Hand-over after the visit to the pool-equipment maker

They build pumps and filters for home pools, leak-test every wet electrical assembly before it reaches final assembly, and repair through their own dealers. They have no cleaner of their own and lose those sales. They want a corded, tracked robotic pool cleaner for floor, walls and waterline, 30,000 a year.

What it must do
- Work in pools up to 12 by 6 m and 3 m deep, in chlorinated water and full sun.
- Pump 15 m³/h and travel at 0.2 m/s or more.
- Take in leaves 100 mm long and hold back silt of 100 µm.
- Hold at least 1.5 litres of debris, weighing up to 1.5 kg. The owner empties it without tools and without turning the cleaner over. Dirt must not fall out when the power goes off.
- Drain as it is lifted out. Full of water, it loads the carrying hand with 120 N.
- Keep fingers from the pump's moving parts, also while it is being emptied.
- Last five seasons of 100 two-hour runs.

Limits
- 430 mm long, 410 mm wide, 250 mm high, for their carton and the dealers' shelves.
- 6.5 kg dry, without the cable.
- IP68 at full depth.

What it connects to
- Their isolated poolside supply: 26 V, 150 W, tripping above 5.8 A. Its switch is the stop.
- Their 18 m floating cable, 12 mm across, with two 1.5 mm² cores and a data pair. About 24 V arrives at the cleaner. The supply stands 3 m from the water, at the middle of a long side.

Dealers must be able to replace the pump and the electronics with ordinary hand tools.

---

**What the wall asks for**

The wall is the hard case. On the floor almost any weight works. On a wall, the tracks must carry the cleaner's weight in water by friction, and only the pump can press them on. So the outlet points away from the tracks. At 15 m³/h, or 4.17 l/s, an impeller 66 mm across with a 20 mm hub leaves 3,100 mm² of passage. The jet's reaction is 1000 × 0.00417² / 0.0031 = 5.6 N. I therefore trim the cleaner with two foam floats. With them its pieces displace about 3.78 litres and the closed box 1.47, so its 5.75 kg still weigh (5.75 − 5.25) × 9.81 = 4.9 N in water, an estimate. To hold still, the tracks then need a friction coefficient of 4.9 / 5.6 = 0.88, which I can't count on from wet tiles. Every trapped air bubble matters too, so the large hollows get air holes or drains. Climbing at full speed adds about 3 N of drag and asks for 7.9 / 5.6 = 1.41. The controller therefore climbs at 0.2 m/s, where drag falls to about 3 × (0.2 / 0.26)² = 1.8 N, but that still asks for 6.7 / 5.6 = 1.20.

So the weight must come down to about 1 N. A litre of this foam lifts 8.3 N, which makes 3.9 / 8.3 = 0.47 litres more. The 4.9 N act about 50 mm behind the middle between the axles. For the last 1 N to stay between the axles, the new foam must act some 30 to 95 mm behind that middle, where pump, duct and leads leave little room. There is room ahead of the floats, but foam there would lift the nose. Where it can go, or what weight can be saved instead, has to be worked out. At 1 N the climb asks for 2.8 / 5.6 = 0.5, still thin and to be tested. That holds for an empty basket only: 100 g of sand adds 0.6 N in water, so the controller cleans the walls before the floor. And 1 N is under 2% of the 56 N that the cleaner weighs on land, so its ballast must be set in water, or it may float.

**The way of the water**

Water enters through the floor, crosses the filter and leaves through the top. With the pump ahead of the filter, leaves would go through the impeller. A closed canister with its own duct to the pump would seal well, but it adds a second skin inside the hull. I let the hull itself be the suction chamber. The price is that its joints must be tight: the shell is screwed down on the tub's rim, and the lid shuts on a land of the shell and a sill of the hood.

The narrowest opening for leaves is the filter's throat, 116 by 21 mm. A rubber flap over it lets dirt in and falls shut when the pump stops. The basket has two nested frames, with 180 µm mesh inside and 80 µm outside. Inside the main frame, about 184 × 96 × 111 mm less the throat leaves 1.85 litres. The outer windows give some 370 cm², so water crosses them at 11 cm/s. The basket lifts out upward by its own handle once a button frees the lid.

With the basket out, a hand can reach toward the impeller. A cage of 44 bars round the duct's inlet leaves slots under 4 mm, and the outlet grille's slots are 5.8 mm.

**One dry box**

Separate pods for the two track motors would each need a lead out of the electronics and into the pod: four more glands. I put both gearmotors, the pump motor and the board in one box, 166 × 105 × 70 mm, which the customer can leak-test alone. Three shafts and two glands pass its walls. At 3 m the water presses on its cover with 0.03 MPa × 166 × 105 = 520 N, so the cover is ribbed and held by twelve screws. The 2.5 mm gasket lies in a 1.95 mm groove and is squeezed by 22%.

The pump motor takes 24 V × 3.8 A = 91 W at its rating and gives 0.2 N m × 314 rad/s = 63 W. The other 28 W must leave a plastic box. A stainless cap carries this motor and stands in the flow. The gearmotors sit on stainless plates whose corners reach the water. A brushless pump motor would outlast a brushed one, but needs a three-phase drive; I take the brushed one and make it replaceable.

**Tracks and brushes from two motors**

Each gearmotor gives 0.7 N m at 200 rpm. Putting the wheel straight on its shaft looks simplest, but the belt's middle lies 73.5 mm outside the gearbox. If I allow a 200 N knock, an 8 mm shaft sees 32 × 14,700 / (π × 8³) = 292 MPa and tilts in its seal. Instead the wheel turns on a fixed stub axle, only 18 mm from its boss to the belt's middle: 73 MPa. A 12-tooth pinion drives a 48-tooth ring gear inside the wheel.

That gives 50 rpm and about 2.6 N m. On the 50.5 mm belt radius it makes 0.26 m/s and 51 N a side. The need is smaller: half of 4.9 N weight and about 3 N drag is 0.2 N m, and a brush at 0.3 N m takes 0.8 N m through its gears. The rest is for the cable and for steps. At the current limit, 3.6 N m at the wheel, the pinion tooth carries 3.6 / 4 / 0.009 = 100 N. Over 7.5 mm of face, with a form factor near 0.3, that is 100 / (7.5 × 1.5 × 0.3) = 30 MPa, fair for acetal in a short jam.

A third motor for the brushes would need another shaft seal. The front wheel is the same moulding as the rear one, so its ring gear is already there: an 18-tooth gear in it turns the brush at 133 rpm. Each half follows its own track. The fins move faster than the tracks and throw dirt back toward the inlet. They reach 1 mm below the tracks, so they bend on the floor.

**Carrying and draining**

The 120 N pull acts at the grip, 58 mm behind the hood's rear screws, and leans 50° up from the rear. Moments about the front pair, 47 mm further forward, put 156 N on the rear pair, or 78 N a screw. Ribs lead from these screws into the handle's legs.

Lifted, the cleaner hangs nose down, so six slots of 16 by 8 mm lie in the floor near the nose. The scraper's soft tongue closes them while the pump sucks. A flap behind the rear vent works the same way.

**Making 30,000 a year**

At this volume nearly every piece is injection moulded. The outside is ASA for the sun, in 2.5 mm walls with 1° of draft. Wheels, gears and collars are acetal, because they run wet. The box is glass-filled PP for stiffness, and the filter frames are plain PP, with meshes welded in afterwards. The tracks are TPU, moulded endless in the shape in which they lie, 5.2 mm short and stretched on. The flaps are die-cut from EPDM sheet. Stub axles are headed and ground, ballast and motor plates stamped, and the pump cap metal injection moulded, all in 316. Motors, seals, bushes, glands, mesh and screws are bought.

**Cable, assembly, repair**

The floating cable ends in a hard anchor whose 20 mm hexagon is sunk in the rear deck, so pull and twist stop there. A thinner lead runs on through a plug and socket to a gland in the box cover.

The box is built and tested first, then lowered into the tub. The shell goes on, then the side frames with the brushes between them, the wheels, tracks and covers, and last the basket, lid and hood. For repair, hood, shell and duct come off with screws. The box cover then lifts with the pump on it, and loops in the leads let its plugs be reached. The drive motors are worse: their pinions reach through the tub's walls onto the shafts, so tracks and rear wheels must come off before the box can be lifted out. I accept that.

**Check against the brief**

- Size: met. 383 mm from fins to rear tread, 366 mm over the side covers, about 226 mm to the handle.
- Mass: met, 5.75 kg.
- Speed: met, 0.26 m/s at the motors' rated speed. The controller holds it to 0.2 m/s on walls.
- Pool size: met. 3 m on land, 8.5 m to the far corner and 3 m down is 14.5 m of the 18 m.
- Flow: to be tested. At 0.05 bar it takes 21 W of the shaft's 63 W.
- Floor: to be tested. Walls and waterline: missed, because climbing at 0.2 m/s needs a friction coefficient of 1.20 even with an empty basket. Wall grip is the weakest point. The brushes also sweep only 213 mm of the width, so the controller sets its paths 180 mm apart.
- Leaves, silt and debris volume: met, with 116 mm, 80 µm and 1.85 litres.
- Debris of 1.5 kg: met. It hangs on the two 4 mm pins of the basket's handle, 7.5 N each. Over 7 mm of bore that is 7.5 / (4 × 7) = 0.3 MPa, little for PP.
- Emptying from above without tools: met. Dirt kept in at power-off: to be tested with twigs under the flap.
- Fingers: met for a 12 mm test finger. The slots are under 4 mm and 5.8 mm, and the gap that stays open under the cage, round the pump's dome, is about 7 mm.
- Lifting at 120 N: 78 N on the 38 mm² of a screw's boss is 2 MPa, modest for ASA; the handle itself is to be tested. Draining: to be tested.
- Sun and chlorine: to be tested, above all on the NBR shaft seals and on the acetal wheels and gears, which free chlorine attacks. If they don't last, the seals must change to FKM and the wheels and gears to a plastic such as PBT.
- IP68 at 3 m: to be tested on every box.
- Supply: met in normal work. 3 A for the pump, 2 A for the tracks and 0.05 A for the rest make 131 W at 26 V. The separate limits add up to 7.2 A, so the controller eases the pump to keep the sum under 5.7 A. That is only 0.1 A below the trip: whether it reads and acts well enough is open, and if not, the pump's and the tracks' own limits must both come down.
- 1,000 hours: to be tested; motor brushes and shaft seals decide it.
- Repair with hand tools: met. The pump comes out with the box cover. The board's screws and plugs are within reach, but its rear part lies under the gearmotors; if it can't be tilted out past them, the box and the gearmotors must come out first.

The model that follows doesn't have the added foam yet, and that holds up its release: please order no moulds until a cleaner with it has climbed a pool's wall to the waterline.

design.py (build123d, millimetres) builds the pieces and their assembly, and ends with product, the parts list, where each made piece names the folder of its shop programs. Its other words: bodies: what moves as one, the first standing still; joins: how the copies of a body hold; joints: a tree, each at 0 in the pose drawn; after: joints that move first; holds_by: the pair that keeps a setting, or hand, or load; stops: copies that meet at the end of a range; couples: gears, screws, belts and cables; rolls: how it runs on the floor; springs: their two ends; cables: drawn only; order: each copy with the way it comes from, and how far; show: about six seconds of the product at work; comes_out: pulls right out; along: threaded on before the wire is fixed; bends: pressed aside as the other moves; limbs: a latch, tab or flap that bends as part of its piece; carries: the load of its use; yearly: how many are made in a year; spec: the ratings, loads, sizes and flows of such a product; turn: leaves its place by turning; drives: what moves each axis; tools: tool points with their payload. Part 1 of 3:

FILE: design.py
"""Corded, tracked pool cleaner. The nose points to -y; housings are drawn in place, round pieces along their own z."""

import math
from functools import cache

from build123d import *


WALL = 2.5
DRAFT, CORE_DRAFT, SHUT_DRAFT = 1.0, 0.55, 4  # the last where a mould's halves shut on each other
COVE, ROOT = 1.2, 0.8  # radii of inside corners between walls, and at the roots of ribs and bosses
FAR = 600  # reach of cutting blocks

# Thread-forming stainless screws and their bosses
SCREW, PILOT, CLEAR, BOSS = 3.9, 3.1, 4.3, 8.0
SMALL_SCREW, SMALL_PILOT, SMALL_CLEAR, SMALL_BOSS = 2.9, 2.3, 3.3, 6.4
WELL = 8.6  # room for a screw's head

# Tracks; radii are taken from the belt's neutral line
TRACK_IN, TRACK_OUT = 148.5, 182.5
WHEEL_Y, WHEEL_Z, WHEEL_R = 133, 55.5, 50.5
ROLLER_Y, ROLLER_Z, ROLLER_R, ROLLER_WEB = 85, 115.5, 15.6, 160
BELT_IN, BELT_OUT, RIB_TOP, TOOTH_DEPTH = 1, 2, 5, 3.6
TRACK_RIBS, TRACK_TEETH, WHEEL_TEETH = 43, 108, 40
RIB_W, RIB_PHASE = 6.4, 11.5
TRACK_GRIP = 1.3  # each end is drawn this far into its wheel: the track is 5.2 short, and stretched on it has the wheels' pitch and 16 N of tension
TEETH_BACK = 3  # the inner teeth end short of both edges
WHEEL_IN, WHEEL_WEB, WHEEL_HUB, WHEEL_OUT = 145, 148.5, 173, 176
AXLE_D, AXLE_BORE, AXLE_END, CLIP_X, CLIP_D, CLIP_GROOVE = 8, 7.95, 179.5, 174.3, 7, 0.95
BUSH_D, BUSH_L = 10, 6.5

# Ring gear in each wheel, with the drive pinion at the rear and the brush gear at the front
MODULE, SHIFT, BACKLASH = 1.5, 0.3, 0.3
RING_TEETH, PINION_TEETH, BRUSH_TEETH = 48, 12, 18
GEAR_X, GEAR_W, BRUSH_GEAR_W = 140, 8, 7.2
PINION_ANGLE = 135  # from +y, about the wheel's axle
PINION_OFF, BRUSH_OFF = (MODULE * (RING_TEETH - n) / 2 for n in (PINION_TEETH, BRUSH_TEETH))
PINION_Y, PINION_Z = WHEEL_Y + PINION_OFF * math.cos(math.radians(PINION_ANGLE)), WHEEL_Z + PINION_OFF * math.sin(math.radians(PINION_ANGLE))
PINION_HUB, PINION_X, BRUSH_HUB, HEX_AF, HEX_X = 13.85, 105.5, 16, 12, 92
HEX_FLOOR = HEX_X - 1  # the collar's socket leaves room for the gate's vestige on the hexagon's end
PINION_BORE, PINION_SEAT, PINION_BUSH_L, PINION_BUSH_X = 14, 16, 11, GEAR_X - 1.4  # the pinion runs in a flanged bush 14 x 16 x 12, pressed into a reamed seat
JOURNAL_X, SPIGOT_X, SPIGOT_D = PINION_BUSH_X - PINION_BUSH_L - 1, 118.5, 18.6  # the end of the bush's seat, and the frame's spigot behind it in the tub's wall

# Brush roller
BRUSH_R, SLEEVE_R, BRUSH_IN, BRUSH_OUT = 44, 26, 7, 106.6
BRUSH_Z = BRUSH_R - 1  # the floor bends each soft fin as it passes, by about 5 at its tip
BRUSH_ANGLE = 180 + math.degrees(math.asin((WHEEL_Z - BRUSH_Z) / BRUSH_OFF))
BRUSH_Y = -WHEEL_Y + BRUSH_OFF * math.cos(math.radians(BRUSH_ANGLE))
FIN_ROWS, FIN_PITCH, FIN_GAP = 16, 26.1, 4.8
BRUSH_PHASE = 180 + 180 / FIN_ROWS
COLLAR_OUT, RING_W = 117, 10.5
CORE_R, CORE_IN, CROSS_X, CROSS_PILOT = 23.4, 5.6, 83, 1.75
ROD_D, ROD_L, SLEEVE_GRIP = 8, 60, 0.5
FLOOD_HOLES, FLOOD_D, COLLAR_FLOOD_R, CORE_FLOOD_R = 6, 7, 13.6, 15.5  # the cores fill and drain through both ends

# Side frames and covers
FRAME_X, FRAME_OUT, HOUSING_R = 123, 144.5, 44
COVER_X, COVER_IN, COVER_GAP, COVER_RIB = 183.2, 180.2, 0.7, 3
FRAME_SCREWS = [(y, z) for y in (-66, 62) for z in (42, 82)]
FRAME_SEAT = 132
SNAPS = [(y, z) for y in (-30, 30) for z in (30, 81)]
SNAP_X, SNAP_W, SNAP_T, BARB = 160, 10, 2, 0.8

# The shell's rim climbs toward the rear; heights of sloping planes are taken at y = 0
SLOPE = math.tan(math.radians(7))
RIM_Z = 138.5
DECK_Z, SEAM_Z, SEAM = RIM_Z + 20, RIM_Z + 35, 0.4
FLOOR_Z, CREASE_Z, FLARE_Z, BAND_Z, TUB_TOP = 25, 86, RIM_Z - 18.5, RIM_Z - 4.5, RIM_Z + 3.38  # the screws draw the shell's ledge down on the tub's rim
TUB_REAR, FLOOR_R, FLARE_R, BAND_R, RECESS_R = 165, 12, 8, 4.5, 50

# Outlines: height, slope, half width, its taper, front, rear, front and rear corner radii, front and rear bow radii, and how far one wall moves it in and up
TUB_ROWS = [
    (FLOOR_Z, 0, 119.4, 0, -157, 147, 17, 34, 600, None, 1.1, 1),
    (CREASE_Z, 0, 120.6, 0, -159, TUB_REAR - 1, 18, 35, 600, None, 1, 0),
    (FLARE_Z, SLOPE, 121.4, 0, -160, TUB_REAR, 19, 36, 600, None, 1, 0.75),
    (BAND_Z, SLOPE, 172.1, -0.012, -170.3, 173, 55, 62, 600, None, 1, 0.75),
    (TUB_TOP, SLOPE, 172.3, -0.012, -170.5, 173.2, 55.2, 62.2, 600, None, 1, 0.4),
]
SHELL_ROWS = [
    (RIM_Z, SLOPE, 175.1, -0.012, -173.3, 176, 58, 65, 600, None, 1, -0.4),
    (RIM_Z + 5.5, SLOPE, 174.8, -0.012, -173, 175.7, 57.7, 64.7, 600, None, 0.9, -0.85),
    (RIM_Z + 6.1, SLOPE, 172.8, -0.012, -171, 173.7, 55.7, 62.7, 600, None, 1, -1.07),
    (RIM_Z + 9.5, SLOPE, 172.4, -0.012, -170.6, 173.3, 55.3, 62.3, 600, None, 0.9, -0.55),
    (SEAM_Z, SLOPE, 138.8, -0.06, -146, 141, 36, 42, 800, None, 0.45, -1),
]
HOOD_ROWS = [
    (SEAM_Z + SEAM, SLOPE, 138.4, -0.06, -145.6, 181, 36, 54, 800, 500, 1, -0.8),
    (SEAM_Z + SEAM + 1.2, SLOPE, 138.3, -0.06, -145.65, 180.8, 36, 54, 800, 500, 0.6, -0.9),
    (199, 0.235, 99, -0.225, -127, 144, 22, 18, 1000, 600, 0.3, -1),
]
CROWN_R, CROWN_Y, CROWN_Z, CROWN_SLOPE, CROWN_BLEND = 3000, 5, 200.7, 0.212, 10  # the dome of lid and handle
HUMP_R, HUMP_Y = 284, 110  # the bowed wall under the handle, at z = 170
HANDLE_Z, HANDLE_SLOPE, HANDLE_T = 156.5, 0.325, 3  # underside of the handle's legs
GRIP_Z, GRIP_W, GRIP_Y = 205.5, 62, 111
WINDOW_W, WINDOW_Z, WINDOW_TAPER, WINDOW_LEAN, WINDOW_Y, WINDOW_BOW = 96, 203, -0.27, 0.11, 131, 400  # fingers pass a gap of 25 between deck and grip
OUTLET_Z, OUTLET_SLOPE = 204.5, -0.05
LID_Y, LID_GAP, LID_LIP, JOG_X, JOG = 28, 0.7, 1.2, 92, 3  # between the handle's legs the lid's rear seam steps forward
SILL, SILL_T, LAND_IN, LAND_W = 1.9, 1.5, 0.9, 3.6  # the lid shuts on a sill of the hood and a land of the shell, so that the pump draws through the inlet
GROOVE_W, GROOVE_D, LEG_SEAM_Y, MARK_X, HUMP_SEAM_X, EDGE_R = 0.6, 0.22, 51, 105.8, 132.5, 1.1
LEG_SEAMS = [((LEG_SEAM_Y, 208), (108, 204)), ((62, 202.4), (96, 201.8))]
AIR_D, HANDLE_VENTS, DECK_VENTS = 2.5, [(s * 16, 147) for s in (1, -1)], [(s * 60, 156) for s in (1, -1)]  # air leaves at the highest points
HANDLE_SCREWS = [(s * x, y) for s in (1, -1) for x, y in ((97, 113), (38, 146))]
HOOD_X, HOOD_Y, HOOD_SEAT = 60, 89, 192
HOOD_SCREWS = [(s * HOOD_X, y) for s in (1, -1) for y in (42, HOOD_Y)]
SHELL_SCREWS = [(s * 127, y) for s in (1, -1) for y in (-90, -20, 106)]  # the rear pair takes the pull of handle and cable
NOTCH_R, FRONT_NOTCHES, SIDE_NOTCHES, REAR_NOTCH, BAND_GAP = 2.6, (33, 61, 143), (-102, -25, 58), 101, 95
CABLE_X, CABLE_Y, CABLE_D = 127, 139, 12
CABLE_Z, ANCHOR_SEAT, ANCHOR_L, ANCHOR_AF, ANCHOR_H = DECK_Z + SLOPE * CABLE_Y - 4.6, 3, 12, 20, 3.5  # the anchor lies sunk in a hexagon, which takes the twist of the cable
LAMP_X, LAMP_Y, LAMP_D, LAMP_SEAT, BEZEL_H = -53, 65, 8, 3.6, 2
LAMP_Z = OUTLET_Z + OUTLET_SLOPE * LAMP_Y + 0.5

# The button, with the lid's hinge and latch
HINGE_Y, HINGE_Z, HINGE_X, HINGE_PIN, HINGE_PIN_L, LID_OPEN = 55, 194, 73, 3, 12, 113
KNUCKLE_R, ARM_T, TAIL_L, CHEEK_R, CHEEK_OFF, RIB_Z = 7, 4.4, 18, 4.5, 4.2, 189.5
PAD_X, PAD_Y, PAD_D, PAD_H, PAD_SQUEEZED = 60, -111, 12, 10, 6.7
BUTTON_W, BUTTON_H, BUTTON_Z, BUTTON_Y, BUTTON_LEAN, BUTTON_TRAVEL = 47, 15.6, 136.1, -166.2, 32, 4
BUTTON_BACK, TAB_Y, HOOK_Z, HOOK_H, HOOK_RAMP = -131, -135.5, 148.6, 4.8, 65
BRACKET_X, BRACKET_Y, BRACKET_Z, BRACKET_NOSE = 33, -139, 125.4, -165.5
SPRING_D, SPRING_WIRE, SPRING_Y0, SPRING_Y1, SPRING_FREE = 9, 0.9, -160, -124, 50

# Rear vent
VENT_W, VENT_Z, VENT_R, VENT_FRAME, VENT_RIBS, VENT_PITCH = 60.5, 121, 20, 4.5, 6, 18
VENT_BEAD, VENT_BEAD_TOP = 1.2, 160
VENT_SEAT_Y, VENT_SCREW_Z, VENT_TOP = 159.5, 152, 159.5
FLAP_T, FLAP_COLLAR, FLAP_HOLE, FLAP_EDGE = 1, 5.4, 5.6, 5.8  # the flaps' screws seat on collars, not on rubber

# Underside
INLET_Y, INLET_W, INLET_L, INLET_TOP, NOZZLE_TOP, INLET_COLLAR = -55, 120, 26, 36, 52, 56
SCRAPER_SCREWS = [(x, INLET_Y + y) for x in (-45, 45) for y in (-22, 24)]
SCRAPER_W, SCRAPER_L, SCRAPER_SQUEEZED, SCRAPER_COLLAR = 136, 58, 2.2, 7.2
DRAIN_Y, DRAIN_L, DRAIN_PITCH, DRAINS = -92, 8, 20, 6
BALLAST_Y, BALLAST_W, BALLAST_L, BALLAST_T, BALLAST_PITCH, BALLAST_SEAT = 72, 88, 58, 3, 50, 2.2
SKID_X, SKID_Y, SKID_PITCH = 100, 82, 32
GATE_Y, GATE_POCKET, GATE_SUNK = 5, 14, 0.6  # the tub's gate lies sunk in its floor

# Filter basket
BASKET_Y, BASKET_W, BASKET_L, BASKET_R, BASKET_Z, BASKET_TOP = -36, 100, 56, 14, INLET_TOP, 152
BASKET_WALL, BASKET_DRAFT, NEST, MESH_T, BASKET_LIFT = 2, 1.5, 4.5, 0.3, 135
MESH_Z = (48, 140)
THROAT_Z, FLAP_SEAT, FLAP_SCREWS, FLAP_SCREW_Y = 66, 66.8, (-45, 0, 45), INLET_Y - 12
BAIL_Z, BAIL_X, BAIL_REACH, BAIL_T, BAIL_H, BAIL_PIN = 146, 105.3, 57.5, 4.2, 14, 4
CLIP_Y, CLIP_W, CLIP_IN, CLIP_T, CLIP_Z, CLIP_BARB, CLIP_LAP = 27, 12, 102.2, 1.5, 143, 1.3, 0.8
HOLD_X, HOLD_Y, HOLD_Z = 40, 42, 164  # here the lid bears on the filter cover's ribs
VENT_MESH = (68, 78)

# Motor unit
BOX_W, BOX_Y, BOX_L, BOX_R, BOX_Z, BOX_TOP = 83, 88.5, 52.5, 12, 33.5, 104
BOX_FLANGE, COVER_T, GASKET_D, TIE_X = 11, 3, 2.5, 14
BOX_SCREW_OFF = 6
BOX_CORNER = (BOX_R + BOX_SCREW_OFF) * math.sqrt(0.5) - BOX_R
BOX_BOSSES = [  # x, y, and the way out from the wall
    *((x, BOX_Y + s * (BOX_L + BOX_SCREW_OFF), s * 90) for x in (-60, 0, 60) for s in (1, -1)),
    *((s * (BOX_W + BOX_SCREW_OFF), y, 90 - s * 90) for s in (1, -1) for y in (60, 85)),
    *((s * (BOX_W + BOX_CORNER), BOX_Y + BOX_L + BOX_CORNER, 90 - s * 45) for s in (1, -1)),
]
BOX_SCREWS = [(x, y) for x, y, way in BOX_BOSSES]
BOX_FEET = [(s * 106, y) for s in (1, -1) for y in (48, 128)]
FOOT_Z, FOOT_T, FOOT_W, FOOT_SOCKET = 38, 4, 15, 1.5
FOOT_PLAY = [(0.5, 0.5), (0.05, 0.05), (0.5, 0.5), (0.5, 0.05)]  # along x and y; a round and a long socket beside the shafts locate the box
MOTOR_X, CAP_T, CAP_R, CAP_ANGLES = 92, 4.6, 27, (45, 135, 225, 315)
PLATE_W, PLATE_R, PLATE_T, HEAD_ROOM, RING_GROOVE = 46, 4, 1, 2.6, 1.55
GEARMOTOR_D, GEARBOX_L, MOTOR_L, MOTOR_PCD, MOTOR_PILOT, PILOT_H = 36, 33, 50, 28, 22, 2.5
SHAFT_D, SHAFT_L, SHAFT_FLAT = 8, 24, 3
DRIVE_SEAL, PUMP_SEAL, SEAL_W = 16, 19, 7
PUMP_Y, PUMP_Z, PUMP_D, PUMP_L, PUMP_PCD, PUMP_PILOT_H = 67, 135, 52, 80, 38, 5
DOME_R, PUMP_CAP_T, PUMP_CAP_R, PUMP_EAR, SHAFT_HOLE = 29.8, 1.5, 32.6, 4, 12
PUMP_CUP_H = PUMP_PILOT_H + SEAL_W
IMPELLER_Z, IMPELLER_R, IMPELLER_HUB, IMPELLER_H, BLADES, BLADE_LEAD = 160, 33, 10, 14, 4, -45  # a left-hand screw
DUCT_R, DUCT_Z, DUCT_SEAT, DUCT_TOP = 34, 154, 119, OUTLET_Z - WALL - 2
GUARD_BARS, GUARD_IN, GUARD_OUT, GUARD_RING, GUARD_DRAFT = 44, 37, 39.3, 2.2, 3  # the mould's halves shut on each other between the bars
GUARD_FOOT = GUARD_OUT + (DUCT_Z - DUCT_SEAT) * math.tan(math.radians(GUARD_DRAFT))
DUCT_SEAL = (2 * DUCT_R - 1, 2 * DUCT_R + 8, 3)
LEG_R, LEG_ANGLES = 46, (0, 90, 180)
DUCT_LEGS = [(LEG_R * math.cos(math.radians(a)), PUMP_Y + LEG_R * math.sin(math.radians(a))) for a in LEG_ANGLES]
GLANDS, GLAND_WALL, GLAND_H = [(62, 84), (-62, 84)], 2, 21
INNER_CABLE, JOINT_X, JOINT_Y, JOINT_Z, JOINT_D, JOINT_L = 5.5, 15, 130, 123, 14, 35  # the floating cable unplugs here, outside the sealed box
JAW_OFF, JAW_GAP, JAW_T, JAW_SEAT = 14, 12.4, 2.3, JOINT_D - 0.08
BOARD_W, BOARD_L, BOARD_R, BOARD_Z, BOARD_T = 140, 84, 4, 44, 1.6
BOARD_HOLES = [(s * x, y) for s in (1, -1) for x, y in ((64, -36), (16, 2))]  # screws and plugs lie ahead of the gearmotors, within reach
PLUGS = {"supply": (62, -4.5), "pump": (46, -21.5), "right": (26, 1), "left": (-26, 1), "lamp": (-62, -4.5)}

# The floats leave about 3 N of weight in water, between the axles, so that it lands on its tracks and the jet can hold it on a wall
FLOAT_PLAN = [(114, -34), (154, -34), (154, 118), (112, 118), (78, 89), (78, 30), (114, 30)]
FLOAT_Z, FLOAT_H = 152, 70


# Building blocks


def lean(height, angle=DRAFT):
    return abs(height) * math.tan(math.radians(angle))


def polar(r, angle):
    return r * math.cos(math.radians(angle)), r * math.sin(math.radians(angle))


def facing(at, way, x_dir=None):
    return Plane(at, x_dir=x_dir, z_dir=way).location


def across(side, y, z, x=0, turn=0):
    """On an axis across the robot: the piece's z points outward on that side, and its x is turned up from +y."""
    return facing((side * x, y, z), (side, 0, 0), (0, *polar(1, turn)))


def common(a, b):
    both = a.intersect(b).solids()
    return both[0] if len(both) == 1 else Compound(both)


def block(x0, x1, y0, y1, z0, z1):
    return Solid.make_box(abs(x1 - x0), abs(y1 - y0), abs(z1 - z0), Plane((min(x0, x1), min(y0, y1), min(z0, z1))))


def peg(at, way, d, length, draft=DRAFT):
    """A round peg or pin hole, d across at its start, that narrows along its way."""
    plane = Plane(at, z_dir=way)
    return Solid.make_cone(d / 2, d / 2 - lean(length, draft), length, plane) if draft else Solid.make_cylinder(d / 2, length, plane)


def prism(plane, points, depth):
    return Solid.extrude(Face(Wire.make_polygon([plane.from_local_coords(p) for p in points])), plane.z_dir * depth)


def turned(points):
    """Points (r, z) revolved about z."""
    return Solid.revolve(Face(Wire.make_polygon([(r, 0, z) for r, z in points])), 360, Axis.Z)


def oblong(plane, u, v, half_u, half_v, r):
    """A rectangle about (u, v) with corners of radius r."""
    corners = [(u + a * (half_u - r), v + b * (half_v - r), turn) for a, b, turn in ((1, 1, 0), (-1, 1, 90), (-1, -1, 180), (1, -1, 270))]
    if not r:
        return Wire.make_polygon([plane.from_local_coords(c[:2]) for c in corners])
    arcs = [[plane.from_local_coords(Vector(x, y) + Vector(polar(r, turn + a))) for a in (0, 45, 90)] for x, y, turn in corners]
    edges = []
    for arc, after in zip(arcs, arcs[1:] + arcs[:1]):
        edges.append(Edge.make_three_point_arc(*arc))
        if (after[0] - arc[2]).length > 1e-6:
            edges.append(Edge.make_line(arc[2], after[0]))
    return Wire(edges)


def pad(u, v, half_u, half_v, start, end, r=0, draft=DRAFT, on=Plane.XY):
    """A drafted block on a plane: it has its sizes at start, and narrows toward end."""
    less = lean(end - start, draft)
    ends = [oblong(on.offset(h), u, v, half_u - d, half_v - d, max(r - d, 0.3) if r else 0) for h, d in ((start, 0), (end, less))]
    return Solid.make_loft(ends, ruled=True) if draft else Solid.extrude(Face(ends[0]), on.z_dir * (end - start))


ALONG_Y = Plane((0, 0, 0), x_dir=(-1, 0, 0), z_dir=(0, 1, 0))  # u is -x, v is z


def under(z0, slope=SLOPE):
    """All below the plane z = z0 + slope y."""
    return prism(Plane.YZ.offset(-FAR), [(-FAR, -FAR), (FAR, -FAR), (FAR, z0 + slope * FAR), (-FAR, z0 - slope * FAR)], 2 * FAR)


def over(z0, slope=SLOPE):
    return prism(Plane.YZ.offset(-FAR), [(-FAR, FAR), (FAR, FAR), (FAR, z0 + slope * FAR), (-FAR, z0 - slope * FAR)], 2 * FAR)


def inside_corners(part, where=lambda x, y, z: True):
    """The sharp hollow edges of a moulding; where chooses among them by their middles."""
    sides = {}
    for face in part.faces():
        for edge in face.edges():
            sides.setdefault(edge, []).append((face, edge))
    found = []
    for edge, pair in sides.items():
        if len(pair) == 2 and edge.length > 0.01 and where(*edge @ 0.5):
            a, b = (face.normal_at(edge @ 0.5) for face, _ in pair)
            if a.cross(b).dot(pair[0][1] % 0.5) < -0.5:
                found.append(edge)
    return found


def plan(row, wall=0.0):
    """One outline of a housing: bowed or straight ends, tapering sides and round corners, in a sloping plane."""
    z0, slope, half, taper, front, rear, r_front, r_rear, bow_front, bow_rear, inward, upward = row
    inset, stretch = wall * inward, math.hypot(1, slope)
    plane = Plane((0, 0, z0 + wall * upward), x_dir=(1, 0, 0), z_dir=(0, -slope, 1))
    side = Vector(1, -taper).normalized()
    ends = []
    for way, tip, r, bow in ((-1, front * stretch + inset, r_front - inset, bow_front), (1, rear * stretch - inset, r_rear - inset, bow_rear)):
        x0 = half - inset - r / side.X
        if bow:
            hub, reach = tip - way * (bow - inset), bow - inset - r
            a, b, c = 1 + taper**2, x0 * taper - hub, x0**2 + hub**2 - reach**2
            y = (-b + way * math.sqrt(b * b - a * c)) / a
            out = Vector(x0 + taper * y, y - hub).normalized()
        else:
            y, out = tip - way * r, Vector(0, way)
        centre = Vector(x0 + taper * y, y)
        ends.append([Vector(0, tip), *(centre + n * r for n in (out, (out + side).normalized(), side))])
    at = lambda p, s: plane.from_local_coords((s * p.X, p.Y))
    edges = [Edge.make_line(at(ends[0][3], s), at(ends[1][3], s)) for s in (1, -1)]
    for (tip, *corner), bow in zip(ends, (bow_front, bow_rear)):
        edges += [Edge.make_three_point_arc(*(at(p, s) for p in corner)) for s in (1, -1)]
        a, b = at(corner[0], -1), at(corner[0], 1)
        edges.append(Edge.make_three_point_arc(a, at(tip, 1), b) if bow else Edge.make_line(a, b))
    return Wire([edges[k] for k in (4, 2, 0, 5, 7, 6, 1, 3)])


def housing(rows, wall=0.0):
    return Solid.make_loft([plan(row, wall) for row in rows], ruled=True)


def gear(teeth, tip, root, thinner):
    """Involute teeth, the first on +x; tip and root in modules from the pitch circle."""
    pitch = MODULE * teeth / 2
    base, outer, inner = pitch * math.cos(math.radians(20)), pitch + MODULE * (tip + SHIFT), pitch - MODULE * (root - SHIFT)
    involute = lambda r: math.sqrt(r * r / base**2 - 1) - math.acos(base / r)
    thick = MODULE * (math.pi / 2 + 2 * SHIFT * math.tan(math.radians(20))) - thinner
    half = lambda r: math.degrees(thick / (2 * pitch) + involute(pitch) - involute(max(r, base)))
    foot = max(base, inner)
    flank, edges = (foot, (foot + outer) / 2, outer), []
    for k in range(teeth):
        a, b = 360 * k / teeth, 360 * (k + 1) / teeth
        edges += [Edge.make_three_point_arc(*(polar(r, a + s * half(r)) for r in flank)) for s in (-1, 1)]
        edges.append(Edge.make_line(polar(outer, a - half(outer)), polar(outer, a + half(outer))))
        if inner < foot:
            edges += [Edge.make_line(polar(inner, a + s * half(foot)), polar(foot, a + s * half(foot))) for s in (-1, 1)]
        edges.append(Edge.make_line(polar(inner, a + half(foot)), polar(inner, b - half(foot))))
    return Face(Wire.combine(edges)[0])


# The skin. Each body takes a wall: 0 gives the outside, WALL the room inside.


@cache
def tub_hull(wall=0.0):
    hull = housing(TUB_ROWS, wall)
    for row, r in ((TUB_ROWS[2], FLARE_R + wall), (TUB_ROWS[3], BAND_R - wall)):
        crease = plan(row, wall)
        hull = hull.fillet(r, [edge for edge in hull.edges() if crease.distance_to(edge @ 0.5) < 0.01])
    return hull.fillet(FLOOR_R - wall, hull.faces().sort_by(Axis.Z)[0].edges())


def brush_recess(wall):
    r = RECESS_R + wall
    top, turn, back = ((0, BRUSH_Y + y, BRUSH_Z + z) for y, z in (polar(r, 90), polar(r, 45), polar(r, 3)))
    foot = (0, back[1] + lean(back[2], 3), 0)
    rest = [back, foot, (0, -FAR / 2, 0), (0, -FAR / 2, top[2]), top]
    recess = Face(Wire([Edge.make_three_point_arc(top, turn, back), *(Edge.make_line(a, b) for a, b in zip(rest, rest[1:]))]))
    return Solid.extrude(Pos(-FAR / 2, 0, 0) * recess, (FAR, 0, 0))


@cache
def tub_body(wall=0.0):
    """The hull less the recess in which the brushes turn."""
    return tub_hull(wall).cut(brush_recess(wall))


def tub_room():
    """The inside of the tub, with a cove round the brushes' recess."""
    walls, recess = housing(TUB_ROWS, WALL - 0.05), brush_recess(WALL)
    room = walls.cut(recess)
    room = room.fillet(COVE, [edge for edge in room.edges() if all(body.shell().distance_to(edge @ 0.5) < 0.01 for body in (walls, recess))])
    return tub_hull(WALL).cut(block(-FAR, FAR, -FAR, INLET_Y, 0, BRUSH_Z + RECESS_R + WALL + COVE + 0.3).cut(room))


@cache
def hump(wall=0.0):
    """All in front of the bowed wall under the handle."""
    return Solid.make_cone(HUMP_R + 5 - wall, HUMP_R - 8 - wall, 130, Plane((0, HUMP_Y - HUMP_R, 120), x_dir=(0, -1, 0)))


@cache
def shell_body(wall=0.0):
    return housing(SHELL_ROWS, wall).cut(over(DECK_Z - wall).cut(hump(wall)))


@cache
def crown(wall=0.0):
    up = Vector(0, -CROWN_SLOPE, 1).normalized()
    return Solid.make_sphere(CROWN_R - wall, Plane(Vector(0, CROWN_Y, CROWN_Z) - up * CROWN_R, x_dir=-up, z_dir=(1, 0, 0)))


@cache
def top_body(wall=0.0):
    """Lid, hood and handle as one wedge."""
    wedge = common(housing(HOOD_ROWS, wall), crown(wall))
    return wedge.fillet(CROWN_BLEND - wall, wedge.faces().filter_by(GeomType.SPHERE)[0].edges())


@cache
def window(wall=0.0):
    """The opening in front of the handle, down to the outlet deck."""
    rows = [(WINDOW_Z + h, 0, WINDOW_W + h * WINDOW_LEAN, WINDOW_TAPER, -20, WINDOW_Y + h * WINDOW_LEAN, 8, 8 + h * WINDOW_LEAN, None, WINDOW_BOW, -1, 0) for h in (-23, 37)]
    return housing(rows, wall).cut(common(under(OUTLET_Z - wall, OUTLET_SLOPE), hump(wall)))


def lid_side(grow):
    """All in front of the lid's rear seam."""
    return prism(Plane.XY, [(s * x, y) for s in (1, -1) for x, y in ((JOG_X - grow, LID_Y - JOG + grow), (JOG_X - grow, LID_Y + grow), (FAR, LID_Y + grow), (FAR, -FAR))[::s]], FAR)


@cache
def below_handle(rise=0.0):
    """All below the handle's legs and grip."""
    arch = [(-GRIP_W - 11 - rise, GRIP_Z - 30), (GRIP_W + 11 + rise, GRIP_Z - 30), (GRIP_W + rise, GRIP_Z + rise), (-GRIP_W - rise, GRIP_Z + rise)]
    tunnel = prism(ALONG_Y.offset(GRIP_Y - 5), arch, 105)
    tunnel = tunnel.fillet(12 + rise, tunnel.edges().filter_by(Axis.Y).group_by(Axis.Z)[-1])
    tunnel = tunnel.split(Plane((0, GRIP_Y, GRIP_Z), z_dir=(0, *polar(1, -SHUT_DRAFT))))  # the moulds shut on its leaning front end
    return under(HANDLE_Z + rise, HANDLE_SLOPE).fuse(tunnel)


# The track's path in (y, z): round the rear wheel, the top roller and the front wheel
PULLEYS = [(Vector(WHEEL_Y - TRACK_GRIP, WHEEL_Z), WHEEL_R), (Vector(ROLLER_Y, ROLLER_Z), ROLLER_R), (Vector(TRACK_GRIP - WHEEL_Y, WHEEL_Z), WHEEL_R)]
LEAVES = [(math.degrees(math.atan2((q - p).Y, (q - p).X) - math.acos((r - s) / (q - p).length))) % 360 for (p, r), (q, s) in zip(PULLEYS, PULLEYS[1:] + PULLEYS[:1])]
WRAPS = [(LEAVES[k - 1], (LEAVES[k] - LEAVES[k - 1]) % 360) for k in range(3)]
ARCS = [r * math.radians(wrap) for (p, r), (start, wrap) in zip(PULLEYS, WRAPS)]
RUNS = [math.sqrt((q - p).length ** 2 - (r - s) ** 2) for (p, r), (q, s) in zip(PULLEYS, PULLEYS[1:] + PULLEYS[:1])]
TRACK_L = sum(ARCS) + sum(RUNS)
FRONT_RUN = sum(ARCS[:2]) + sum(RUNS[:2])


def on_track(s):
    """The point at s along the track, and the angle of its outward normal."""
    s %= TRACK_L
    for (centre, r), (start, wrap), arc, run in zip(PULLEYS, WRAPS, ARCS, RUNS):
        if s <= arc + run + 1e-6:
            angle = start + math.degrees(min(s, arc) / r)
            return centre + Vector(polar(r, angle)) + Vector(polar(max(s - arc, 0), angle + 90)), angle
        s -= arc + run


def loop(offset, plane):
    arcs = [[plane.from_local_coords(c + Vector(polar(r + offset, start + wrap * f))) for f in (0, 0.5, 1)] for (c, r), (start, wrap) in zip(PULLEYS, WRAPS)]
    return Wire([e for arc, after in zip(arcs, arcs[1:] + arcs[:1]) for e in (Edge.make_three_point_arc(*arc), Edge.make_line(arc[2], after[0]))])


def at_front(angle):
    """How far along the track it passes the front wheel at this angle."""
    return FRONT_RUN + WHEEL_R * math.radians(angle - WRAPS[2][0])


# How far each piece of the drive is turned, so that all teeth mesh
TOOTH_PITCH = TRACK_L / TRACK_TEETH
FRONT_TURN = BRUSH_ANGLE + (BRUSH_PHASE - BRUSH_ANGLE) * BRUSH_TEETH / RING_TEETH
REAR_TURN = on_track(at_front(FRONT_TURN) + round((ARCS[0] / 2 - at_front(FRONT_TURN)) / TOOTH_PITCH) * TOOTH_PITCH)[1]
PINION_TURN = PINION_ANGLE + (REAR_TURN - PINION_ANGLE) * RING_TEETH / PINION_TEETH


# Body


def vent_outline(grow, y0, y1, draft=0.0):
    """The U of the rear vent, open upward, as a solid from y0 to y1."""
    ends = []
    for y, g in ((y0, grow), (y1, grow - lean(y1 - y0, draft))):
        x, z, r = VENT_W - VENT_R, VENT_Z + VENT_R, VENT_R + g
        arcs = [[(s * (x + u), y, z + v) for u, v in (polar(r, a) for a in (-90, -46, -2))] for s in (1, -1)]
        tops = [(s * (VENT_W + g + lean(50, 2)), y, z + 50) for s in (1, -1)]
        ends.append(Wire([Edge.make_line(arcs[1][0], arcs[0][0]), Edge.make_three_point_arc(*arcs[0]), Edge.make_line(arcs[0][2], tops[0]), Edge.make_line(*tops), Edge.make_line(tops[1], arcs[1][2]), Edge.make_three_point_arc(*arcs[1][::-1])]))
    return Solid.make_loft(ends, ruled=True)


def rim_z(y):
    return RIM_Z + SLOPE * y


BALLAST_SCREWS = [(s * BALLAST_PITCH / 2, BALLAST_Y) for s in (1, -1)]
SKID_SCREWS = [(s * SKID_X, SKID_Y + k * SKID_PITCH / 2) for s in (1, -1) for k in (1, -1)]
FLOOR_BOSSES = [(x, y, top) for screws, top in ((SCRAPER_SCREWS, 34), (BALLAST_SCREWS, 33), (SKID_SCREWS, 36)) for x, y in screws]


def inlet_pad(grow, start, end, draft=DRAFT):
    return pad(0, INLET_Y, INLET_W / 2 + grow, INLET_L / 2 + grow, start, end, 6 + grow, draft)


def basket_guide(at, turn, half, top, reach):
    """A rib beside the basket's wall, whose sloping top leads the basket in."""
    start = half - lean(BASKET_TOP - top, BASKET_DRAFT) + 0.6
    slope = prism(Plane.XZ.offset(-5), [(0, 0), (FAR, 0), (start + reach + 1, top + reach), (start - 1, top - 2), (0, top - 2)], 10)
    return Location(at, turn) * common(pad(start + reach / 2, 0, reach / 2, 0.55, top + reach, FLOOR_Z, 0, -CORE_DRAFT), slope)


def make_tub():
    with BuildPart() as inside:
        add([peg((x, y, rim_z(y)), (0, 0, -1), BOSS, 24, -DRAFT) for x, y in SHELL_SCREWS])
        add([peg((x, y, FOOT_Z + FOOT_SOCKET), (0, 0, -1), BOSS, 20, -DRAFT) for x, y in BOX_FEET])
        add([peg(top, (0, 0, -1), BOSS, 12, -DRAFT) for top in FLOOR_BOSSES])
        add(pad(0, INLET_Y, INLET_W / 2 + 2, INLET_L / 2 + 2, INLET_TOP, FLOOR_Z, 8, -0.6))
        for s in (1, -1):  # the basket stands between these ribs
            add([basket_guide((s * 70, BASKET_Y), -90, BASKET_L, 56, 20), basket_guide((s * 70, BASKET_Y), 90, BASKET_L, 56, 5.5)])
            for y in (BASKET_Y - 38, BASKET_Y + 38):
                add(basket_guide((0, y), 90 - s * 90, BASKET_W, 88, 22))
        add(tub_body(WALL / 2), mode=Mode.INTERSECT)
    with BuildPart() as tub:
        add(tub_body())
        for s in (1, -1):
            add(pad(s * 119.6, -160, 1.4, 7.5, 96.5, 116, 0, -0.6))  # cheeks under the nose
            add([peg((s * FRAME_SEAT, y, z), (-s, 0, 0), BOSS, 13, -DRAFT) for y, z in FRAME_SCREWS])
        chamfer([edge for edge in tub.edges() if abs(abs(edge.center().X) - FRAME_SEAT) < 0.01], ROOT)  # the bosses' tips clear the round corners of the frames' sockets
        add(tub_room(), mode=Mode.SUBTRACT)
        add(inside.part)
        fillet(inside_corners(tub.part, lambda x, y, z: -115 < y < 20 and abs(x) < (BASKET_W if y < DRAIN_Y else 119)), ROOT)  # at the roots of the ribs, the inlet's collar and its bosses
        add([common(pad(s * 90, BASKET_Y + k * 38, 16, 0.75, BASKET_Z, FLOOR_Z, 0, -0.6), tub_body(WALL / 2)) for s in (1, -1) for k in (1, -1)])  # rests of the basket
        add(peg((0, GATE_Y, FLOOR_Z + WALL), (0, 0, 1), GATE_POCKET + 2, GATE_SUNK, 70))
        add(peg((0, GATE_Y, FLOOR_Z), (0, 0, 1), GATE_POCKET, GATE_SUNK, 70), mode=Mode.SUBTRACT)
        add(vent_outline(0, 150, 180), mode=Mode.SUBTRACT)
        add(pad(0, INLET_Y, INLET_W / 2, INLET_L / 2, INLET_TOP + 1, FLOOR_Z - 1, 6, -0.6), mode=Mode.SUBTRACT)
        holes = [peg((x, y, rim_z(y)), (0, 0, -1), PILOT + 0.1, 13, CORE_DRAFT) for x, y in SHELL_SCREWS]
        holes += [peg((x, y, FOOT_Z + FOOT_SOCKET), (0, 0, -1), PILOT + 0.1, 12, CORE_DRAFT) for x, y in BOX_FEET]
        holes += [peg(top, (0, 0, -1), PILOT + 0.15, 12, CORE_DRAFT) for top in FLOOR_BOSSES]
        holes += [pad((k - (DRAINS - 1) / 2) * DRAIN_PITCH, DRAIN_Y, DRAIN_PITCH / 2 - 2, DRAIN_L / 2, FLOOR_Z, FLOOR_Z + WALL + 0.5, 2, 0) for k in range(DRAINS)]  # quick drain
        for s in (1, -1):
            holes += [peg((s * FRAME_SEAT, y, z), (-s, 0, 0), PILOT + 0.1, 11.5, CORE_DRAFT) for y, z in FRAME_SCREWS]
            holes.append(peg((s * 115, PINION_Y, PINION_Z), (s, 0, 0), SPIGOT_D + 0.1, 10, 0))
        add(holes, mode=Mode.SUBTRACT)
    return tub.part


def rim_notches(r=NOTCH_R):
    """Half-round drain notches in the rim's lower edge."""
    spots = [((s * x, y, rim_z(y)), (s * dx, -1, -SLOPE)) for s in (1, -1) for x, y, dx in zip(FRONT_NOTCHES, (-168.5, -166, -152.5), (0, 0, 0.45))]
    spots += [((s * (171.3 - 0.012 * y), y, rim_z(y)), (s, 0, 0)) for s in (1, -1) for y in SIDE_NOTCHES]
    spots += [((s * REAR_NOTCH, 172, rim_z(172)), (0, 1, SLOPE)) for s in (1, -1)]
    return [peg(at, way, 2 * r, 7, 0) for at, way in spots]


def button_oval(grow, y0, y1, draft=0.0):
    return pad(0, BUTTON_Z, BUTTON_W / 2 + grow, BUTTON_H / 2 + grow, y0, y1, BUTTON_H / 2 + grow, draft, ALONG_Y)


def before_button(back):
    """All in front of the button's leaning face, moved back."""
    return prism(Plane.YZ.offset(-50), [(-200, BUTTON_Z - 30), (-200, BUTTON_Z + 30), *((BUTTON_Y + back + s * lean(30, BUTTON_LEAN), BUTTON_Z + s * 30) for s in (1, -1))], 100)


def plateau(y):
    return SEAM_Z + SLOPE * y


def hinge_cheek(x):
    """An upright lug round the lid's pin, which runs back as a rib to the wall under the handle."""
    front, back = HINGE_Y - 22, HUMP_Y
    with BuildPart() as lug:
        with BuildSketch(Plane.YZ.offset(x - 5)):
            with Locations((HINGE_Y, HINGE_Z)):
                Circle(CHEEK_R)
            crest = [(HINGE_Y + u, HINGE_Z + v) for u, v in (polar(CHEEK_R, 72), polar(CHEEK_R, 135))]
            Polygon((front, plateau(front) - 1.2), (back, plateau(back) - 1.2), (back, RIB_Z), (HOOD_Y - 5, RIB_Z), *crest, (front, plateau(front) + 1), align=None)
        extrude(amount=10)
        add(pad(x, HINGE_Y, 1.4, 60, HINGE_Z + 6, SEAM_Z, 0, -0.6), mode=Mode.INTERSECT)
    return lug.part


def anchor_seat(play):
    return Location((CABLE_X, CABLE_Y, CABLE_Z), 30) * hexagon(ANCHOR_AF + play, 8, 0)


def make_top_shell():
    with BuildPart() as ribs:  # they take the hinges' and the handle's load to the rear wall
        for s in (1, -1):
            add([hinge_cheek(s * (HINGE_X + k * CHEEK_OFF)) for k in (1, -1)])
            add([pad(s * HOOD_X, HOOD_Y + 10, 0.75, 8, RIB_Z, plateau(HOOD_Y + 10) - 1.2, 0, -0.6), pad(s * (HOOD_X + 5.5), HOOD_Y, 3, 0.75, RIB_Z, plateau(HOOD_Y) - 1.2, 0, -0.6)])
        add(hump(WALL / 2), mode=Mode.INTERSECT)
    with BuildPart() as before_wall:
        add(hump(WALL).cut(under(SEAM_Z)))
        fillet(before_wall.edges().filter_by(GeomType.ELLIPSE), COVE)
    with BuildPart() as rear_wall:
        add(common(hump(0), top_body(0.2)).moved(Location((0, 0, -1))))
        add([before_wall.part, over(HANDLE_Z + HANDLE_T, HANDLE_SLOPE)], mode=Mode.SUBTRACT)
    with BuildPart() as land:
        rows = [(z, *HOOD_ROWS[0][1:10], 1, 0) for z in (SEAM_Z - 1, SEAM_Z + SEAM)]
        add(housing(rows, LAND_IN))
        add(housing(rows, LAND_IN + LAND_W), mode=Mode.SUBTRACT)
        add(hump(WALL / 2), mode=Mode.INTERSECT)
    with BuildPart() as inside:
        add([peg((x, y, rim_z(y)), (0, 0, 1), WELL + 4, 38, -DRAFT) for x, y in SHELL_SCREWS])
        add([peg((s * BRACKET_X, BRACKET_Y, BRACKET_Z + WALL), (0, 0, 1), SMALL_BOSS - 0.6, 32, -0.6) for s in (1, -1)])
        add([pad(s * 14, -146, 0.65, 8, BUTTON_Z + BUTTON_H / 2 + 0.5, 160, 0, -0.6) for s in (1, -1)])  # the button's upper guides
        add([pad(s * 36, VENT_SEAT_Y + 1, 0.65, 6, VENT_TOP + 0.1, 180, 0, -0.6) for s in (1, -1)])  # these keep the vent in its slot
        add(peg((CABLE_X, CABLE_Y, CABLE_Z - ANCHOR_SEAT), (0, 0, 1), ANCHOR_AF + 7.5, 10, -DRAFT))
        add(shell_body(WALL / 2), mode=Mode.INTERSECT)
    with BuildPart() as shell:
        add(shell_body())
        add(button_oval(2.3, -175, -150, -DRAFT).cut(before_button(0.8)))  # the button's surround
        add(prism(Plane.YZ.offset(-BAND_GAP), [(172, rim_z(172) + 9.6), (172, rim_z(172) + 5), (175.3, rim_z(175.3) + 5), (175.2, rim_z(175.2) + 8.2)], 2 * BAND_GAP))
        add(shell_body(WALL), mode=Mode.SUBTRACT)
        fillet(inside_corners(shell.part, lambda x, y, z: z > max(rim_z(y) + 11, HOOK_Z)), COVE)
        add(inside.part)
        add(ribs.part)
        fillet(inside_corners(shell.part, lambda x, y, z: z > rim_z(y) + 11 and y > PAD_Y), ROOT)
        add(rear_wall.part)
        add(land.part)
        add([block(s * HUMP_SEAM_X - GROOVE_W / 2, s * HUMP_SEAM_X + GROOVE_W / 2, 60, 90, 150, 190).cut(hump(0.5), under(DECK_Z + 0.2)) for s in (1, -1)], mode=Mode.SUBTRACT)  # the seam runs down the wall under the handle
        add([peg((x, y, HOOD_SEAT), (0, 0, -1), BOSS, HOOD_SEAT - plateau(y) + 1, -DRAFT) for x, y in HOOD_SCREWS])
        add(rim_notches(), mode=Mode.SUBTRACT)
        add(button_oval(0.3, -180, -149), mode=Mode.SUBTRACT)
        openings = [pad(0, BASKET_Y, BAIL_X + 8.5, BAIL_REACH + 7, 150, 182, 12, 0), peg((0, PUMP_Y, 170), (0, 0, 1), 2 * DUCT_R + 6, 17.5, 0), block(-18, 18, BASKET_Y, PUMP_Y, 170, 182)]  # basket and duct
        openings += [block(-12, 12, TAB_Y - 5, TAB_Y + 6, 150, 162), peg((LAMP_X, LAMP_Y, 175), (0, 0, 1), 12, 10, 0), pad(0, BASKET_Y - BAIL_REACH - 7, 25, 18, 150, 170, 10, 0)]  # latch, lamp's lead, and two fingers for the basket's handle
        openings += [block(s * HINGE_X - 2.45, s * HINGE_X + 2.45, HINGE_Y - KNUCKLE_R, HINGE_Y + TAIL_L, 170, 186) for s in (1, -1)]  # the open lid's tails bear on the front ends of these slots
        openings += [anchor_seat(0.3), *(peg((x, y, DECK_Z + SLOPE * y + 1), (0, 0, -1), AIR_D, 5, 0) for x, y in DECK_VENTS)]
        openings += [peg((x, y, rim_z(y) + WALL), (0, 0, 1), WELL, 40, -DRAFT) for x, y in SHELL_SCREWS]
        add(openings, mode=Mode.SUBTRACT)
        holes = [peg((x, y, rim_z(y)), (0, 0, 1), CLEAR, 3, 0) for x, y in SHELL_SCREWS] + [peg((x, y, HOOD_SEAT), (0, 0, -1), PILOT + 0.1, 18, CORE_DRAFT) for x, y in HOOD_SCREWS]
        holes += [peg((s * BRACKET_X, BRACKET_Y, BRACKET_Z), (0, 0, 1), SMALL_PILOT + 0.15, 22, CORE_DRAFT) for s in (1, -1)]
        holes += [peg((s * (HINGE_X - 8), HINGE_Y, HINGE_Z), (s, 0, 0), HINGE_PIN - 0.05, 16, 0) for s in (1, -1)]
        add(holes + [peg((CABLE_X, CABLE_Y, CABLE_Z + 1), (0, 0, -1), 16.3, 10, 0)], mode=Mode.SUBTRACT)
    return shell.part


# The lower face of each arm's tail stands upright when the lid is open
TAIL_ROOT = Vector(HINGE_Y, HINGE_Z) + Vector(polar(KNUCKLE_R, LID_OPEN - 180))
TAIL_TIP = TAIL_ROOT + Vector(polar(TAIL_L, LID_OPEN - 90))

def make_lid():
    low, high, edge = HINGE_Z - KNUCKLE_R, HINGE_Z + KNUCKLE_R, LID_Y - JOG - LID_GAP / 2
    tail = [(HINGE_Y, low), (TAIL_ROOT.X, TAIL_ROOT.Y), (TAIL_TIP.X, TAIL_TIP.Y), (TAIL_TIP.X, high - 3.6), (HINGE_Y + 9, high - 2.8), (HINGE_Y + 1, high)]
    with BuildPart() as inside:
        for s in (1, -1):  # hinge arms
            with BuildSketch(Plane.YZ.offset(s * HINGE_X - 5)):
                Polygon((-16, 197), (12, low - 4), (edge - 3, low - 4), *tail, (edge, 203), (edge, 206), (-16, 206), align=None)
            extrude(amount=10)
        add(Compound([pad(s * HINGE_X, 30, ARM_T / 2, 50, 206, 182, 0, 0.55) for s in (1, -1)]), mode=Mode.INTERSECT)
        add([pad(s * HINGE_X, -24, 0.65, 38, low - 4, 205, 0, -0.6) for s in (1, -1)])  # ribs spread the arms' load
        with Locations(*[(s * HOLD_X, BASKET_Y + k * HOLD_Y) for s in (1, -1) for k in (1, -1)]):  # four posts keep the basket and its cover down
            add([pad(0, 0, u, v, HOLD_Z + 0.2, 204, 0, -CORE_DRAFT) for u, v in ((5, 0.55), (0.55, 3.5))])
        for s in (1, -1):  # these squeeze the sponge pads
            add(peg((s * PAD_X, PAD_Y - 1, plateau(PAD_Y) + 2), (0, 0, 1), PAD_D - 2, 12, -DRAFT).cut(peg((s * PAD_X, PAD_Y - 1, plateau(PAD_Y)), (0, 0, 1), PAD_D - 4.2, 16), under(SEAM_Z + PAD_SQUEEZED)))
        foot = HOOK_Z - 3.9
        tab = [(TAB_Y - 1.4, 170), (TAB_Y - 1.1, foot + 1.4), (TAB_Y - 0.7, foot), (TAB_Y - 0.2, foot), (TAB_Y + 1.1, foot + lean(1.3, HOOK_RAMP)), (TAB_Y + 1.4, 170)]
        add(common(prism(Plane.YZ.offset(-12), tab, 24), pad(0, TAB_Y, 11, 5, 171, 140)))
        add(block(-6.5, 6.5, TAB_Y - 3, TAB_Y + 3, HOOK_Z - 0.2, HOOK_Z + HOOK_H + 0.4), mode=Mode.SUBTRACT)
        add(over(0, 0).cut(top_body(LID_LIP / 2), under(SEAM_Z + 4)), mode=Mode.SUBTRACT)
    with BuildPart() as lid:
        add(top_body())
        add(top_body(WALL), mode=Mode.SUBTRACT)
        add(lid_side(-LID_GAP / 2), mode=Mode.INTERSECT)
        add([common(top_body(LID_LIP), block(s * 86, s * 110, 0, FAR, 0, FAR)).cut(lid_side(-1.4)) for s in (1, -1)], mode=Mode.SUBTRACT)  # a rebate lets the rear edge swing past the handle's legs
        add(inside.part)
        add([peg((s * (HINGE_X - 4), HINGE_Y, HINGE_Z), (s, 0, 0), HINGE_PIN + 0.3, 8, 0) for s in (1, -1)], mode=Mode.SUBTRACT)
    return lid.part


def handle_seat(x, y):
    """The height at which a screw's head bears in the handle's underside."""
    return max(HANDLE_Z + HANDLE_SLOPE * y + 4, GRIP_Z + 6.8 if abs(x) < GRIP_W else 0)


def leg_seam(side, *ends):
    """A seam along the inner face of a leg, between two points (y, z): a ledge that runs out upward, so that the mould draws."""
    corners = [(side * (WINDOW_W + WINDOW_TAPER * y + WINDOW_LEAN * (z - WINDOW_Z) + depth), y, z) for depth, way in ((GROOVE_D + 0.03, 1), (-1, -1)) for y, z in ends[::way]]
    return Solid.extrude(Face(Wire.make_polygon(corners)), (0, 0, 2.6))


def hood_rooms():
    """The inside of the hood: ahead of the handle, and within it, where a cove runs round the window."""
    room = top_body(WALL).cut(window(WALL))
    front, rear = (common(room, block(-FAR, FAR, LEG_SEAM_Y - 6, s * FAR, 0, FAR)) for s in (-1, 1))
    return [front, rear.fillet(COVE, [edge for edge in rear.edges() if (edge @ 0.5).Z > OUTLET_Z and all(body.shell().distance_to(edge @ 0.5) < 0.01 for body in (top_body(WALL), window(WALL)))])]


def make_hood():
    with BuildPart() as inside:
        add([peg((x, y, handle_seat(x, y) + 2), (0, 0, 1), SMALL_BOSS, 25, -DRAFT) for x, y in HANDLE_SCREWS])
        add([peg((x, y, HOOD_SEAT), (0, 0, 1), WELL + 4, 14, -DRAFT) for x, y in HOOD_SCREWS])
        add([pad(s * (HOOD_X + 33), HOOD_Y + k * 3.5, 30, 0.6, HOOD_SEAT + 0.5, 222, 0, -0.6) for s in (1, -1) for k in (1, -1)])  # ribs from the rear screws into the handle's legs
        add([pad(s * (HINGE_X + k * (HINGE_PIN_L / 2 + 1.2)), HINGE_Y, 0.65, 4, HINGE_Z - 2.5, 204, 0, -0.6) for s in (1, -1) for k in (1, -1)])  # tabs keep the hinge pins in
        add(top_body(WALL / 2), mode=Mode.INTERSECT)
        add(window(WALL / 2), mode=Mode.SUBTRACT)
    with BuildPart() as sill:
        add(common(top_body(WALL / 2), lid_side(WALL)).cut(lid_side(LID_GAP / 2), window(WALL / 2)))
        add(common(top_body(WALL + 0.1), lid_side(1)))
        add([top_body(WALL + 0.1 + SILL_T), under(SEAM_Z + SEAM + 0.3), block(-FAR, FAR, -FAR, LID_Y - JOG - SILL, 0, FAR)], mode=Mode.SUBTRACT)
    with BuildPart() as seams:  # across each leg and along its inner face, over a tab there, and a short mark outside
        for s in (1, -1):
            add(block(s * 70, s * 99, LEG_SEAM_Y - GROOVE_W / 2, LEG_SEAM_Y + GROOVE_W / 2, 208, 215))
            add(block(s * MARK_X, s * (MARK_X + GROOVE_W), 68, 76, 195, 205))
        add(top_body(GROOVE_D).cut(window(GROOVE_D)), mode=Mode.SUBTRACT)
        add([leg_seam(s, *ends) for s in (1, -1) for ends in LEG_SEAMS])
    with BuildPart() as hood:
        add(top_body().cut(window()))
        add(hood_rooms(), mode=Mode.SUBTRACT)
        add([below_handle(HANDLE_T + 0.05), lid_side(LID_GAP / 2)], mode=Mode.SUBTRACT)
        fillet(inside_corners(hood.part, lambda x, y, z: abs(x) < 1 and z < OUTLET_Z), COVE)  # behind the outlet deck's lip
        add(seams.part, mode=Mode.SUBTRACT)
        add(inside.part)
        add(sill.part)
        add(peg((LAMP_X, LAMP_Y, LAMP_Z), (0, 0, -1), LAMP_D + 5, 1.8, -10))
        add(peg((LAMP_X, LAMP_Y, LAMP_Z - LAMP_SEAT), (0, 0, 1), LAMP_D + 5, 1.8, -10))
        with BuildSketch(Plane.XY.offset(190)):  # outlet grille with slots under 6 mm
            with Locations((0, PUMP_Y)):
                for outer, inner, spokes in ((DUCT_R - 0.5, 27.7, 8), (26.3, 20.5, 8), (19.1, 13.3, 4), (11.9, 6.1, 4)):
                    Circle(outer)
                    Circle(inner, mode=Mode.SUBTRACT)
                    with PolarLocations((outer + inner) / 2, spokes):
                        Rectangle(outer - inner + 1, 1.4, mode=Mode.SUBTRACT)
        extrude(amount=15, mode=Mode.SUBTRACT)
        holes = [block(s * (HINGE_X - ARM_T / 2 - 0.25), s * (HINGE_X + ARM_T / 2 + 0.25), 0, HINGE_Y + KNUCKLE_R + 5.5, 190, 206) for s in (1, -1)]  # for the lid's arms
        holes += [peg((x, y, 220), (0, 0, 1), AIR_D, 10, 0) for x, y in HANDLE_VENTS]
        holes += [peg((x, y, HOOD_SEAT + WALL), (0, 0, 1), WELL, 12, -DRAFT) for x, y in HOOD_SCREWS]
        add(holes, mode=Mode.SUBTRACT)
        holes = [peg((x, y, HOOD_SEAT), (0, 0, 1), CLEAR, 3, 0) for x, y in HOOD_SCREWS] + [peg((x, y, handle_seat(x, y) + 2), (0, 0, 1), SMALL_PILOT, 8.3, 0) for x, y in HANDLE_SCREWS]
        add(holes + [peg((LAMP_X, LAMP_Y, 190), (0, 0, 1), LAMP_D + 0.3, 16, 0)], mode=Mode.SUBTRACT)
    return hood.part


def make_handle_underside():
    with BuildPart() as plate:
        add(top_body().cut(under(HANDLE_Z, HANDLE_SLOPE)))
        fillet(plate.faces().filter_by(GeomType.PLANE).sort_by(Axis.Y)[-1].edges().sort_by(Axis.Y)[-5:], EDGE_R)
        add(below_handle(HANDLE_T), mode=Mode.INTERSECT)
        add([window(), below_handle(), hump(-0.1)], mode=Mode.SUBTRACT)
        add([peg((x, y, handle_seat(x, y) + 2), (0, 0, -1), 10.4, 12, -DRAFT).cut(below_handle(1)) for x, y in HANDLE_SCREWS])  # screw wells
        add([peg((x, y, handle_seat(x, y)), (0, 0, -1), 6.4, 13, -DRAFT) for x, y in HANDLE_SCREWS], mode=Mode.SUBTRACT)
        add([peg((x, y, handle_seat(x, y)), (0, 0, 1), SMALL_CLEAR, 3, 0) for x, y in HANDLE_SCREWS], mode=Mode.SUBTRACT)
    return plate.part


def make_button():
    with BuildPart() as button:
        add(button_oval(0.1, BUTTON_BACK - 2, -175, CORE_DRAFT))
        add(before_button(0), mode=Mode.SUBTRACT)
        fillet(min(button.faces().filter_by(GeomType.PLANE), key=lambda f: f.normal_at().Y).edges(), 1.2)
        with BuildSketch(ALONG_Y.offset(BUTTON_BACK - 2)):  # back plate with its stop lugs
            with Locations((0, BUTTON_Z)):
                SlotOverall(BUTTON_W + 0.2, BUTTON_H + 0.2)
                Rectangle(BUTTON_W + 6, 8)
                Rectangle(18, HOOK_Z + HOOK_H + 0.2 - BUTTON_Z, align=(Align.CENTER, Align.MIN))
        extrude(amount=2)
        nose = [(BUTTON_BACK - 1, HOOK_Z), (TAB_Y - 1, HOOK_Z), (TAB_Y - 1, HOOK_Z + 0.5), (TAB_Y - 1 + lean(HOOK_H - 0.5, 90 - HOOK_RAMP), HOOK_Z + HOOK_H), (BUTTON_BACK - 1, HOOK_Z + HOOK_H)]
        add(prism(Plane.YZ.offset(-5), nose, 10))  # the hook, with a ramp for the closing lid
        add(button_oval(-1.8, BUTTON_BACK, -175, CORE_DRAFT).cut(before_button(2.2)), mode=Mode.SUBTRACT)
        for wide, high in ((BUTTON_W / 2 - 1.2, 0.6), (0.6, BUTTON_H / 2 - 1.2)):  # crossed ribs seat the spring
            add(pad(0, BUTTON_Z, wide, high, SPRING_Y0, BUTTON_Y - 4, 0, -0.6, ALONG_Y).cut(before_button(1)))
        fillet(inside_corners(button.part, lambda x, y, z: y < -150), COVE / 2)
        add(pad(0, BUTTON_Z, SPRING_D / 2 - SPRING_WIRE - 0.2, 0.6, SPRING_Y0, SPRING_Y0 + 3, 0, 3, ALONG_Y))
    return button.part


def make_latch_bracket():
    floor, side = BRACKET_Z + WALL, BUTTON_W / 2 + 0.4
    stop = BUTTON_BACK + BUTTON_TRAVEL
    with BuildPart() as bracket:
        with BuildSketch(Plane.XY.offset(BRACKET_Z)):
            with Locations((0, -137)):
                RectangleRounded(2 * side + 11.4, 32, 1)
            with Locations((0, BRACKET_NOSE)):
                RectangleRounded(BUTTON_W - 11, 20, 2, align=(Align.CENTER, Align.MIN))
            with Locations((0, BRACKET_Y)):
                SlotOverall(2 * BRACKET_X + 9, 9)
            with Locations(*[(s * BRACKET_X, BRACKET_Y) for s in (1, -1)]):
                Circle(SMALL_CLEAR / 2, mode=Mode.SUBTRACT)
        extrude(amount=WALL)
        for s in (1, -1):
            add(block(s * 11, s * 14, BRACKET_NOSE, BRACKET_Y, floor, BUTTON_Z - BUTTON_H / 2 - 0.15))  # rails carry the pressed button's nose
            add(pad(s * (side + 1), BUTTON_BACK - 2 - 9, 1, 9.1, floor, BUTTON_Z + 4))  # guides; their ends stop the button's lugs
            add(pad(s * (SPRING_D / 2 + 1.5), stop + 2.1, 1, 2.1, floor, BUTTON_Z + 7))  # cheeks of the spring's seat; they stop the pressed button
            add(pad(s * (side + 4.4), SPRING_Y1 - 10, 0.9, 11.5, floor, BUTTON_Z + 5))  # braces of the rear wall
        add(pad(0, SPRING_Y1 + 1.1, side + 5.3, 1.25, floor, BUTTON_Z + 7.5))
        add(pad(0, stop + 2.2, 0.8, 1.6, floor, BUTTON_Z - SPRING_D / 2 - 0.1))
    return bracket.part


VENT_XS = [(k - (VENT_RIBS - 1) / 2) * VENT_PITCH for k in range(VENT_RIBS)]
VENT_SCREWS = [VENT_XS[k] for k in (0, 2, 3, 5)]
